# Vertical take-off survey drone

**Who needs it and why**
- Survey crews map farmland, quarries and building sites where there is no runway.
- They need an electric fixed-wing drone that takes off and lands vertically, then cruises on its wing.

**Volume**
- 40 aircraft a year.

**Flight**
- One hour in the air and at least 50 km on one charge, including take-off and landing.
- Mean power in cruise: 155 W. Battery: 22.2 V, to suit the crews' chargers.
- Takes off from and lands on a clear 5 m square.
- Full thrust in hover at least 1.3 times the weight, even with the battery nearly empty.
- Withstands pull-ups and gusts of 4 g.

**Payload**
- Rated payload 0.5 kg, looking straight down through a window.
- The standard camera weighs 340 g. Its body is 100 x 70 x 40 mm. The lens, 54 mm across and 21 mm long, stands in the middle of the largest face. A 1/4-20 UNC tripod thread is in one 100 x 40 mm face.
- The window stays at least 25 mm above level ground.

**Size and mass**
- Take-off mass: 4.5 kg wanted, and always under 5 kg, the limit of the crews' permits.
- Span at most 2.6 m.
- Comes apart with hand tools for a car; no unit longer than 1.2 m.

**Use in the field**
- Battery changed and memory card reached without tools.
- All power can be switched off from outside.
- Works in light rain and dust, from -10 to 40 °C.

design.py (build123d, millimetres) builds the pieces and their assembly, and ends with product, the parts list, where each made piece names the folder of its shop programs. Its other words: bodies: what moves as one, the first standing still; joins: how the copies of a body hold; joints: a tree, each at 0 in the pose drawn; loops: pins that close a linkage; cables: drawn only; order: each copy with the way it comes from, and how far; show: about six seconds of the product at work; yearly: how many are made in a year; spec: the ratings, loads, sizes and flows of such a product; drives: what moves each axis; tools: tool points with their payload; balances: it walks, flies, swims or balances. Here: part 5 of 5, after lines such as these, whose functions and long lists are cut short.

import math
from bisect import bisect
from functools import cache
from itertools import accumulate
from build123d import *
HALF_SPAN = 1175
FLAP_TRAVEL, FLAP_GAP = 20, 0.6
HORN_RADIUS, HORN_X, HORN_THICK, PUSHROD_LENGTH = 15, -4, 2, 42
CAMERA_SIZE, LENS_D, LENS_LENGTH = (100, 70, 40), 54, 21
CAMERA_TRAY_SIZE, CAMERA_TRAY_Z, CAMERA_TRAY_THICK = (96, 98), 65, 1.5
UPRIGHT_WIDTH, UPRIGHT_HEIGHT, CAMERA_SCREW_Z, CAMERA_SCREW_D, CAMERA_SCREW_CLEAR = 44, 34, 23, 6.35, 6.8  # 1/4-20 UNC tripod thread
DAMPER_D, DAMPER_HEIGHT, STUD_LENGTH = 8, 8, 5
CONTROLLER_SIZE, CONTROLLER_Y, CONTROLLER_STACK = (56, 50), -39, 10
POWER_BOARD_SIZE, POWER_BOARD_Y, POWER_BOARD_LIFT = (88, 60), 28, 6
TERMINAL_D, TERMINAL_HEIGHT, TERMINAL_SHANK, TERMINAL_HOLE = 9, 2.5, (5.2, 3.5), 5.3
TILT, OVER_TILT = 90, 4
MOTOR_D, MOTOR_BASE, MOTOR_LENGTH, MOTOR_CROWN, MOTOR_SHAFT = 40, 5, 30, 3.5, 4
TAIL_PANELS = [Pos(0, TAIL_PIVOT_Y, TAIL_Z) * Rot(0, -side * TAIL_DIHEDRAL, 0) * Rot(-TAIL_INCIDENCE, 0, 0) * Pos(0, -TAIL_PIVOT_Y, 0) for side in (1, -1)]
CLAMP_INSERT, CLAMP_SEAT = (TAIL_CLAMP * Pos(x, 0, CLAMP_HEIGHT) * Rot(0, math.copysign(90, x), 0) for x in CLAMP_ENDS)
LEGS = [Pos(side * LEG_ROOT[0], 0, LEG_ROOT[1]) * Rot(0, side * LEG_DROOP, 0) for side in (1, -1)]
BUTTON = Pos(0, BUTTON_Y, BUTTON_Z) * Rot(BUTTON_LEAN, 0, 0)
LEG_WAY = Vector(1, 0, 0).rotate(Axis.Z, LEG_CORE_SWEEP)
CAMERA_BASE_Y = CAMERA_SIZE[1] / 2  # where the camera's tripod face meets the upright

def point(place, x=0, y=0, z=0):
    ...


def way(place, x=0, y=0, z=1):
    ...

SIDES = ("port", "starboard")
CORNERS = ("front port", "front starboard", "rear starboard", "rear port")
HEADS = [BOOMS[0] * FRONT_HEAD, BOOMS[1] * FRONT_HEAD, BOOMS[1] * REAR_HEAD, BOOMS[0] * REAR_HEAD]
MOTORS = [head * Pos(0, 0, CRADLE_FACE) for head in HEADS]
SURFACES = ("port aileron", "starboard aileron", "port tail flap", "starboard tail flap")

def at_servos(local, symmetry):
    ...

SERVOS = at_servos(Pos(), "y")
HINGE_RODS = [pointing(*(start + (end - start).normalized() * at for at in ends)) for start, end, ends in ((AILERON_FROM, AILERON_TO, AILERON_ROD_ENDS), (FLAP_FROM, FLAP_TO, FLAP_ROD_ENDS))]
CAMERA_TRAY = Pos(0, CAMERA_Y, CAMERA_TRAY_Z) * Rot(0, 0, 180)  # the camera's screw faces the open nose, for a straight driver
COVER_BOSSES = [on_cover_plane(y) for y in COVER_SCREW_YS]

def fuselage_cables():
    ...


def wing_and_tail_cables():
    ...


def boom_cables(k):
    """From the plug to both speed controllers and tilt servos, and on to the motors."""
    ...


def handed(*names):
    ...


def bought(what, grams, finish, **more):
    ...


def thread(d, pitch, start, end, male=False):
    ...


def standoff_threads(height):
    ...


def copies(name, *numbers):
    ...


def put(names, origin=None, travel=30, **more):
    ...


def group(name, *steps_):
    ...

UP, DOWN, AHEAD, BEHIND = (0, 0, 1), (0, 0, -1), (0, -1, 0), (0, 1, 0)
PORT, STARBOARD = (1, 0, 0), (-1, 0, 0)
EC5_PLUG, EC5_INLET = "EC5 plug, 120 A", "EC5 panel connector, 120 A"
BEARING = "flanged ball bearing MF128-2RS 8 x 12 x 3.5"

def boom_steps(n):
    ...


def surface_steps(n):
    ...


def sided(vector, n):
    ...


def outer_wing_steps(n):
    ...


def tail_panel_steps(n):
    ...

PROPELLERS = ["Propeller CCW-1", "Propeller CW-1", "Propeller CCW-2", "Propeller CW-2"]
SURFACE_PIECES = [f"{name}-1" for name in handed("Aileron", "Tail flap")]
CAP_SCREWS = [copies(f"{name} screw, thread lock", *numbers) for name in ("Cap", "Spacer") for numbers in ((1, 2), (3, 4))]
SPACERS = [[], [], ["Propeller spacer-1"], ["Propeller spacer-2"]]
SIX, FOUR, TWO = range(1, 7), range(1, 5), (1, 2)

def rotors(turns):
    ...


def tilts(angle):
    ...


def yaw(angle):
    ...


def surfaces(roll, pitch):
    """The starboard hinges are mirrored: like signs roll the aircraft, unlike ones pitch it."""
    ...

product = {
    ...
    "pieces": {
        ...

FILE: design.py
        "Tilt bearing outer ring": bought(BEARING, 0.8, "steel"),
        "Tilt bearing inner ring": bought(BEARING, 0.4, "steel"),
        "Bearing shim": bought("shim washer 8 x 10 x 0.3", 0.07, "steel"),
        "Lead bush": bought("silicone sealing insert 9 x 14 with three holes of 3", 0.7, "black rubber"),
        "Hinge bush": bought("brass tube 2 x 1.55, 5 long", 0.05, "brass", material="brass"),
        "Horn bush": bought("brass tube 2 x 1.55, 2 long", 0.02, "brass", material="brass"),
        "Pushrod keeper": bought("brass collar 4 x 1.5 for 1.5 mm wire", 0.14, "brass", material="brass"),
        "Speed controller": bought("brushless speed controller 40 A, 22.2 V, with adjustable current limit", 14, "blue plastic"),
        "Battery": bought("Li-ion flight battery 6S2P of tabless 21700 cells, 22.2 V 10 Ah 150 A, with charge protection, 150 A fuse and thermistor", 900, "#2a4f9a plastic"),
        "Battery strap": bought("hook-and-loop strap 16 x 400 with buckle", 6, "black fabric", material="fabric"),
        "Battery plug": bought(EC5_PLUG, 3, "blue plastic"),
        "Contact sleeve": bought(EC5_PLUG, 3, "brass", material="brass"),
        "Battery inlet": bought(EC5_INLET, 3, "blue plastic"),
        "Contact pin": bought(EC5_INLET, 2.5, "brass", material="brass"),
        "Power plug": bought("keyed connector, male, 2 x 60 A and 8 signal poles", 5, "yellow plastic"),
        "Power socket": bought("keyed connector, female, 2 x 60 A and 8 signal poles", 5, "yellow plastic"),
        "Power terminal": bought("solder-in screw terminal M4, 130 A", 1.3, "brass", material="brass", threads=[thread(4, 0.7, (0, 0, TERMINAL_HEIGHT), (0, 0, -TERMINAL_SHANK[1]))]),
        "Ring lug": bought("angled ring lug M4, tinned copper, 4 to 6 mm2", 1.5, "steel", material="copper"),
        "Signal plug": bought("keyed connector, male, 4 poles 5 A", 1, "green plastic"),
        "Signal socket": bought("keyed connector, female, 4 poles 5 A", 1, "green plastic"),
        "Servo regulator": bought("switching regulator 22.2 V to 7.4 V 12 A", 16, "red plastic"),
        "Avionics regulator": bought("switching regulator 22.2 V to 5 V 3 A", 7, "red plastic"),
        "Radio receiver": bought("2.4 GHz remote control receiver with antenna, 5 V", 5, "black plastic"),
        "Telemetry radio": bought("868 MHz telemetry radio with antenna, 5 V", 14, "dark grey plastic"),
        "Satellite receiver": bought("GNSS receiver with patch antenna and compass, 5 V", 17, "#d9c9a8 plastic"),
        "Airspeed sensor": bought("differential pressure sensor MS4525DO, I2C, 5 V", 4, "black plastic"),
        "Pitot tube": bought("pitot tube 4 x 20 with flange", 1, "aluminium"),
        "Static port": bought("brass tube 2.5 x 1, 10 long", 0.35, "brass", material="brass"),
        "Arming button": bought("sealed latching push button 12 mm, changeover, 30 V 2 A", 4, "red plastic"),
        "Camera": bought("mapping camera 24 MP with 20 mm lens, 5 V", 340, "#1b1c22 plastic",
                         threads=[thread(CAMERA_SCREW_D, 1.27, *((0, CAMERA_BASE_Y - depth, CAMERA_SCREW_Z - CAMERA_TRAY_THICK) for depth in (0, 7)))]),
        "Camera screw, nylon patch": bought("socket button head screw 1/4-20 UNC x 1/4", 3, "stainless steel", threads=[thread(CAMERA_SCREW_D, 1.27, (0, 0, 0), (0, 0, -6.35), True)]),
        "Camera window": bought("coated optical window 68 x 1.5", 14, "clear", material="glass"),
        "Damper": bought("silicone vibration damper 8 x 8, M3 male-female", 1.2, "blue rubber", threads=standoff_threads(DAMPER_HEIGHT)),
        "Controller standoff": bought("nylon standoff M3 x 10, male-female", 0.3, "black plastic", threads=standoff_threads(CONTROLLER_STACK)),
        "Power board standoff": bought("nylon standoff M3 x 6, male-female", 0.2, "black plastic", threads=standoff_threads(POWER_BOARD_LIFT)),

        **{name: {"bought": standard, "finish": "brass" if "INSERT" in standard else "stainless steel"} for standard, names in {
            "INSERT M3x6": ["Insert M3"], "INSERT M4x8": ["Boom insert", "Clamp insert"], "INSERT M5x8": ["Saddle insert"], "ISO4032 M3": ["Deck nut, thread lock"],
            "ISO7380 M3x6": ["Tray screw, nylon patch", "Board screw, nylon patch"], "ISO7380 M3x12": ["Shell screw, nylon patch"], "ISO7380 M3x16": ["Tail lock screw, nylon patch"],
            "ISO7380 M3x8": ["Guard screw, nylon patch"], "ISO7380 M4x16": ["Clamp screw, nylon patch"], "ISO7089 M4": ["Clamp washer"],
            "ISO7380 M4x6": ["Terminal screw, thread lock"], "ISO4762 M3x6": ["Wing lock screw, nylon patch"], "ISO4762 M4x20": ["Boom screw, thread lock"],
            "ISO10642 M2x8": ["Idle cheek screw, thread lock"], "ISO10642 M2x16": ["Drive cheek screw, thread lock"], "ISO10642 M3x6": ["Idle hub screw, thread lock"],
            "ISO10642 M3x8": ["Motor screw, thread lock", "Hub stop screw, thread lock"], "ISO10642 M3x12": ["Cap screw, thread lock"], "ISO10642 M3x30": ["Spacer screw, thread lock"],
            "TAPPING 2.2x6.5": ["Bezel screw", "Servo cover screw", "Cooling plate screw"], "TAPPING 2.9x9.5": ["Deck screw"],
        }.items() for name in names},
    },
    "bodies": {
        "frame": ["Fuselage-1"],
        **{f"{corner} cradle": [f"Motor cradle-{n}", *copies("Bearing shim", n, n + 4), f"Motor stator-{n}", f"Tilt servo output-{n}", *copies("Tilt hub", n, n + 4), *copies("Tilt bearing inner ring", n, n + 4),
                                *copies("Hub stop screw, thread lock", 2 * n - 1, 2 * n), *copies("Idle hub screw, thread lock", 2 * n - 1, 2 * n),
                                *copies("Motor screw, thread lock", *range(4 * n - 3, 4 * n + 1))]
           for n, corner in zip(FOUR, CORNERS)},
        **{f"{corner} propeller": [f"Motor bell-{n}", PROPELLERS[n - 1], f"Propeller cap-{n}", *SPACERS[n - 1], *CAP_SCREWS[n - 1]] for n, corner in zip(FOUR, CORNERS)},
        **{f"{name} arm": [f"Surface servo arm-{n}"] for n, name in zip(FOUR, SURFACES)},
        **{f"{name} pushrod": [f"Pushrod-{n}", *copies("Pushrod keeper", n, n + 4)] for n, name in zip(FOUR, SURFACES)},
        **{name: [piece, *copies("Hinge bush", n, n + 4), f"Horn bush-{n}"] for n, name, piece in zip(FOUR, SURFACES, SURFACE_PIECES)},
    },
    "joins": [
        *([name, "Fuselage-1", "glue"] for name in ("Chin-1", "Tail cone-1", "Landing leg port-1", "Landing leg starboard-1", *copies("Leg core", *TWO), *copies("Power plug", *TWO),
                                                    "Battery inlet-1", "Satellite receiver-1", "Hatch gasket-1")),
        *([name, "Chin-1", "glue"] for name in ("Chin pad-1", "Pitot tube-1", *copies("Static port", *TWO))),  # airtight; the pad is self-adhesive, and is renewed when worn
        *([f"Power terminal-{n}", "Power board-1", "solder"] for n in SIX),
        *([name, "Fuselage-1", "press"] for name in (*copies("Saddle insert", *FOUR), *copies("Insert M3", *range(1, 10)))),  # all inserts are knurled and set with heat
        *([f"{name}-1", "Avionics deck-1", "glue"] for name in ("Radio receiver", "Telemetry radio", "Servo regulator", "Avionics regulator")),  # on foam tape
        *([name, "Battery tray-1", "glue"] for name in ("Battery pad-1", *copies("Side pad", *TWO), *copies("Airspeed sensor", *TWO))),
        *([f"Battery strap-{n}", name, "tie"] for n in TWO for name in ("Battery-1", "Battery tray-1")),  # drawn tight and closed by hook and loop
        # The contacts are moulded into their housings, and the slit pins spring into the sleeves and pull out by hand
        *([*names, "press"] for n in TWO for names in ((f"Contact sleeve-{n}", "Battery plug-1"), (f"Contact pin-{n}", "Battery inlet-1"), (f"Contact pin-{n}", f"Contact sleeve-{n}"))),
        ["Camera window-1", "Lens ring-1", "glue"],  # silicone
        ["Arming button-1", "Tail cone-1", "glue"], ["Signal socket-3", "Socket cushion-1", "glue"], ["Socket cushion-1", "Tail cone-1", "glue"], ["Signal plug-3", "Tail bung-1", "glue"],
        ["Clamp insert-1", "Tail cone-1", "press"], ["Tail tube-1", "Tail cone-1", "clamp"],
        ["Insert M3-12", "Tail bung-1", "press"], ["Tail bung-1", "Tail tube-1", "glue"], ["Tail hub-1", "Tail tube-1", "glue"],
        ["Inner wing port-1", "Inner wing starboard-1", "glue"],
        *(join for n, side in zip(TWO, SIDES) for join in (
            [f"Leg core-{n}", f"Landing leg {side}-1", "glue"],
            *([name, f"Inner wing {side}-1", "glue"] for name in ("Main spar-1", "Rear spar-1", f"Wing stub {side}-1", f"Wing seal {side}-1", *copies("Power socket", n, n + 2))),
            [f"Signal socket-{n}", f"Wing stub {side}-1", "glue"],
            *([name, f"Outer wing {side}-1", "glue"] for name in (f"Joiner-{n}", f"Alignment pin-{n}", f"Outer spar-{n}", f"Wing tip {side}-1", f"Signal plug-{n}", f"Surface servo-{n}", f"Hinge bush-{n + 8}")),
            [f"Aileron hinge rod-{n}", f"Wing tip {side}-1", "glue"],
            *([f"Servo cover {side}-{k}", f"{name} {side}-1", "glue"] for k, name in zip(TWO, ("Outer wing", "Tail panel"))),  # bedded in silicone
            [f"Insert M3-{9 + n}", f"Outer wing {side}-1", "press"],
            *([name, f"Tail panel {side}-1", "glue"] for name in ("Tail hub-1", f"Tail joiner-{n}", f"Flap hinge rod-{n}", f"Surface servo-{n + 2}")),
            [f"Tail joiner-{n}", "Tail hub-1", "glue"],
            *([name, f"Front boom-{n}", "glue"] for name in (f"Rear boom-{n}", f"Boom keel-{n}", f"Tilt housing-{n}", f"Lead bush-{n}", f"Power plug-{n + 2}")),
            *([name, f"Rear boom-{n}", "glue"] for name in (f"Boom keel-{n}", f"Tilt housing-{5 - n}", f"Lead bush-{5 - n}")),
            [f"Cooling plate-{n}", f"Front boom-{n}", "glue"],  # bedded in silicone
            *([name, f"Front boom-{n}", "press"] for name in copies("Boom insert", 2 * n - 1, 2 * n)),
            *([name, f"Cooling plate-{n}", "glue"] for name in copies("Speed controller", 2 * n - 1, 2 * n)),  # thermal adhesive
        )),
        *([f"Tilt bearing outer ring-{n + 4 * k}", f"{name}-{n}", "glue"] for n in FOUR for k, name in enumerate(("Drive cheek", "Idle cheek"))),  # retaining compound
        *([f"Centring ring-{n}", f"Drive cheek-{n}", "glue"] for n in FOUR),
        *([f"{name}-{n}", f"Tilt housing-{n}", "glue"] for n in FOUR for name in ("Idle cheek", "Drive cheek")),  # the drive cheek in silicone, so that the servo comes out
        *([name, piece, "glue"] for n, piece in zip(FOUR, SURFACE_PIECES) for name in (*copies("Hinge bush", n, n + 4), f"Horn bush-{n}")),
        *([f"Pushrod keeper-{n + k}", f"Pushrod-{n}", "glue"] for n in FOUR for k in (0, 4)),  # retaining compound
    ],
    "joints": [
        *({"name": f"{corner} tilt", "type": "hinge", "on": "frame", "moves": f"{corner} cradle", "at": list(point(head)), "axis": list(STARBOARD),
           "range": [0, TILT + OVER_TILT] if "front" in corner else [-OVER_TILT, TILT]} for corner, head in zip(CORNERS, HEADS)),
        *({"name": f"{corner} rotor", "type": "hinge", "on": f"{corner} cradle", "moves": f"{corner} propeller", "at": list(point(motor, z=MOTOR_LENGTH / 2)), "axis": list(AHEAD)}
          for corner, motor in zip(CORNERS, MOTORS)),
        *(joint for name, servo, horn, hinge in zip(SURFACES, SERVOS, at_servos(Pos(HORN_X, 0, HORN_RADIUS), "y"), at_servos(Pos(0, PUSHROD_LENGTH, 0), "y")) for joint in (
            {"name": f"{name} servo", "type": "hinge", "on": "frame", "moves": f"{name} arm", "at": list(point(servo)), "axis": way(servo, 1, 0, 0), "range": [-FLAP_TRAVEL, FLAP_TRAVEL]},
            {"name": f"{name} rod end", "type": "hinge", "on": f"{name} arm", "moves": f"{name} pushrod", "at": list(point(horn)), "axis": way(servo, 1, 0, 0)},
            {"name": f"{name} hinge", "type": "hinge", "on": "frame", "moves": name, "at": list(point(hinge)), "axis": way(servo, 1, 0, 0)},
        )),
    ],
    "loops": [{"between": [f"{name} pushrod", name], "at": list(point(horn)), "axis": way(horn, 1, 0, 0)} for name, horn in zip(SURFACES, at_servos(Pos(HORN_X, PUSHROD_LENGTH, HORN_RADIUS), "y"))],
    "drives": [
        *({"joint": f"{corner} tilt", "by": [f"Tilt servo-{n}", f"Tilt servo output-{n}"], "rated": 0.7, "peak": 1.8, "speed": 300} for n, corner in zip(FOUR, CORNERS)),
        *({"joint": f"{corner} rotor", "by": [f"Motor stator-{n}", f"Motor bell-{n}"], "rated": 0.45, "peak": 0.85, "speed": 54000} for n, corner in zip(FOUR, CORNERS)),
        *({"joint": f"{name} servo", "by": [f"Surface servo-{n}", f"Surface servo arm-{n}"], "rated": 0.15, "peak": 0.5, "speed": 400} for n, name in zip(FOUR, SURFACES)),
    ],
    "tools": [{"on": "Camera tray-1", "at": list(point(CAMERA_TRAY, 0, LENS_D / 2 + 4, CAMERA_TRAY_THICK)), "payload_kg": 0.5}],
    "balances": True,
    # 22.2 V rail: battery, EC5 plug, 10 AWG to the power board with its shunt and its solid-state main switch. The pack's protection acts on charging only, and its fuse
    #   on a short: nothing cuts the supply in flight, and the controllers call for a landing by the pack's voltage. The latching arming button works the main switch
    #   directly: let out, it cuts motors, servos and controllers, whatever the firmware does. Once on, the switch holds itself, so a broken lead or plug leaves it on.
    #   Each motor: its own 40 A speed controller in the boom, three 16 AWG phase leads through a bush and a loop; sensorless, electric braking.
    #   Each speed controller limits its own supply to 30 A, the motor's 650 W; the peak torque takes 40 A in the phases, below three quarters of full duty.
    #   So a side takes 60 A at most (12 AWG, 60 A plugs) and with both regulators the aircraft 125 A: the pack gives 150, and so does the EC5 for half a minute.
    #   In hover it yaws by rotor torque and by leaning the front rotors opposite ways; it hovers a few degrees nose up, which adds to their lean aft.
    #   An hour's cruise at 7 A and two minutes' hover take 185 of the pack's 222 Wh.
    # 7.4 V rail: servo regulator, 12 A, fed through a 7 A fuse; orange leads through the saddle, boom, wing and tail plugs to four tilt servos and four surface servos,
    #   each with its own position sensor. Behind the saddle and tail plugs these leads also carry the servos' pulses.
    # 5 V rail: avionics regulator, 3 A, fed through a 2 A fuse; through the power board to both flight controllers, with the current and voltage signals.
    #   Each controller feeds its camera, radio and sensor plugs through fast 1 A fuses, and holds up its own supply while one blows.
    #   Controller 1: pulses to speed controllers and servos (wing and auxiliary plugs), radio receiver, airspeed sensor 1.
    #   Controller 2: satellite receiver, telemetry radio, airspeed sensor 2, camera; a serial link joins the two.
    #   Their JST GH plugs are keyed by size: eight ways at both ends of a supply lead, seven for a wing's pulses, six or four for the rest, where only the first way may carry 5 V
    "cables": [*fuselage_cables(), *wing_and_tail_cables(), *boom_cables(0), *boom_cables(1)],
    "order": [  # leads are threaded before their shells close
        put("Fuselage-1"),
        put([*copies("Saddle insert", *FOUR), *copies("Insert M3", 1, 4, 5, 6, 7), *copies("Power plug", *TWO), "Satellite receiver-1"], UP, 200),
        put(copies("Insert M3", 2, 3), way(COVER_BOSSES[0])), put([*copies("Insert M3", 8, 9), "Hatch gasket-1"], PORT),
        group("inlet", put("Battery inlet-1"), put(copies("Contact pin", *TWO), BEHIND)), put("@inlet", AHEAD, 40),
        *(step for n, side in zip(TWO, SIDES) for step in (
            group(f"leg {n}", put(f"Landing leg {side}-1"), put(f"Leg core-{n}", sided(way(LEGS[0], *-LEG_WAY), n), 140)), put(f"@leg {n}", sided(way(LEGS[0], *LEG_WAY), n), 70))),
        group("chin", put("Chin-1"), put("Chin pad-1", DOWN), put("Pitot tube-1", path=[[0, 14, 0], [0, 0, 30]]), put("Static port-1", PORT), put("Static port-2", STARBOARD)),
        put("@chin", AHEAD),
        group("tail socket", put("Signal socket-3"), put("Socket cushion-1", in_place="wound")),
        group("cone", put("Tail cone-1"), put("@tail socket", BEHIND, 100), put("Clamp insert-1", way(CLAMP_INSERT)), put("Arming button-1", way(BUTTON))),
        put("@cone", BEHIND),
        group("window", put("Bezel-1"), put("Lens ring-1", UP), put("Camera window-1", UP), put("Window gasket-1", UP)),
        put("@window", DOWN), put(copies("Bezel screw", 1, 2, 3), UP, 200),
        group("battery tray", put("Battery tray-1"), put("Battery pad-1", UP), put(copies("Side pad", *TWO), UP), put(copies("Airspeed sensor", *TWO), DOWN)),
        put("@battery tray", path=[[0, 0, 15], [0, -170, 0]]), put(copies("Deck screw", *FOUR), UP, 200),
        group("power board", put("Power board-1"), put(copies("Power terminal", *SIX), UP)),
        group("deck", put("Avionics deck-1"), put([*copies("Damper", 5, 6, 7, 8), *copies("Power board standoff", *FOUR)], UP), put(copies("Deck nut, thread lock", *range(1, 9)), DOWN),
              put("Flight controller-1", UP), put("@power board", UP), put(copies("Controller standoff", *FOUR), UP), put("Flight controller-2", UP), put(copies("Board screw, nylon patch", *FOUR), UP),
              put("Terminal guard-1", UP), put(copies("Guard screw, nylon patch", *FOUR), UP),
              put(["Radio receiver-1", "Telemetry radio-1", "Servo regulator-1", "Avionics regulator-1"], UP)),
        put("@deck", path=[[0, 0, 6], [0, -130, 0]]), put(copies("Deck screw", 5, 6, 7, 8), UP, 110),
        put(copies("Ring lug", *SIX), path=[[0, 0, 16], [0, -130, 0]]), put(copies("Terminal screw, thread lock", *SIX), UP, 110),
        put(copies("Damper", *FOUR), UP, 200),
        put("Camera tray-1", UP, 200), put(copies("Tray screw, nylon patch", *FOUR), UP, 200),
        *boom_steps(1), *boom_steps(2),
        group("centre wing", put("Inner wing port-1"), put(["Main spar-1", "Rear spar-1"], STARBOARD, 820), put("Inner wing starboard-1", STARBOARD, 480),
              put("Wing stub port-1", PORT, 140), put("Wing stub starboard-1", STARBOARD, 140), put("Signal socket-1", PORT), put("Signal socket-2", STARBOARD),
              put(copies("Power socket", *FOUR), DOWN), put([f"{name}-1" for name in handed("Wing seal")], in_place="wound"),
              put("@boom 1", DOWN, 130), put("@boom 2", DOWN, 130), put(copies("Boom screw, thread lock", *FOUR), UP, 50)),
        put("@centre wing", UP, 100), put(copies("Saddle screw, nylon patch", *FOUR), UP, 50),
        put("Top cover-1", UP, 50), put(copies("Shell screw, nylon patch", *TWO), way(COVER_BOSSES[0]), 40),
        *map(surface_steps, FOUR),
        outer_wing_steps(1), put("@outer wing 1", PORT, 140), outer_wing_steps(2), put("@outer wing 2", STARBOARD, 140), put(copies("Wing lock screw, nylon patch", *TWO), UP),
        tail_panel_steps(1), tail_panel_steps(2),
        group("bung", put("Tail bung-1"), put("Insert M3-12", UP), put("Signal plug-3", AHEAD)),
        group("tail", put("Tail tube-1"), put("@bung", AHEAD, 90), put("Tail hub-1", BEHIND, 60),
              *(put(f"@tail panel {n}", sided(way(TAIL_PANELS[0] * HINGE_RODS[1]), n), 50) for n in TWO)),
        put("@tail", BEHIND, 120), put("Tail lock screw, nylon patch-1", UP, 40), put("Clamp washer-1", way(CLAMP_SEAT)), put("Clamp screw, nylon patch-1", way(CLAMP_SEAT)),
        put("Camera-1", path=[[0, 0, 36], [130, 0, 0]]), put("Camera screw, nylon patch-1", AHEAD, 260),
        put("Payload hatch-1", PORT), put(copies("Hatch screw", *TWO), PORT),
        put("Battery-1", path=[[0, 0, 4.6], [0, -150, 0]]), put(copies("Battery strap", *TWO), in_place="wound"),
        group("plug", put("Battery plug-1"), put(copies("Contact sleeve", *TWO), AHEAD)), put("@plug", AHEAD),
        put("Nose-1", path=[[0, -8, 0], [0, 0, 8], [0, -150, 0]]), put("Nose screw-1", UP),
        *(put(names, way(HEADS[k])) for k in range(4) for names in (*SPACERS[k], PROPELLERS[k], f"Propeller cap-{k + 1}", CAP_SCREWS[k])),
    ],
    "show": [
        {"move": tilts(TILT), "seconds": 1.1},
        {"move": {**yaw(OVER_TILT), **rotors(2)}, "seconds": 0.6, "steady": True},
        {"move": {**yaw(-OVER_TILT), **rotors(5)}, "seconds": 0.9, "steady": True},
        {"move": {**tilts(0), **rotors(10)}, "seconds": 1.5, "steady": True},
        {"move": {**surfaces(FLAP_TRAVEL, FLAP_TRAVEL), **rotors(12)}, "seconds": 0.6, "steady": True},
        {"move": {**surfaces(-FLAP_TRAVEL, -FLAP_TRAVEL), **rotors(15)}, "seconds": 0.9, "steady": True},
        {"move": {**surfaces(0, 0), **rotors(17)}, "seconds": 0.6, "steady": True},
    ],
    "spec": {"grams": 4500, "size": [2 * HALF_SPAN, None, None], "volts": 22.2, "watts": 155, "run_hours": 1, "use": "outdoor",
             "mates": [["Camera screw, nylon patch-1", "1/4-20"]]},
}
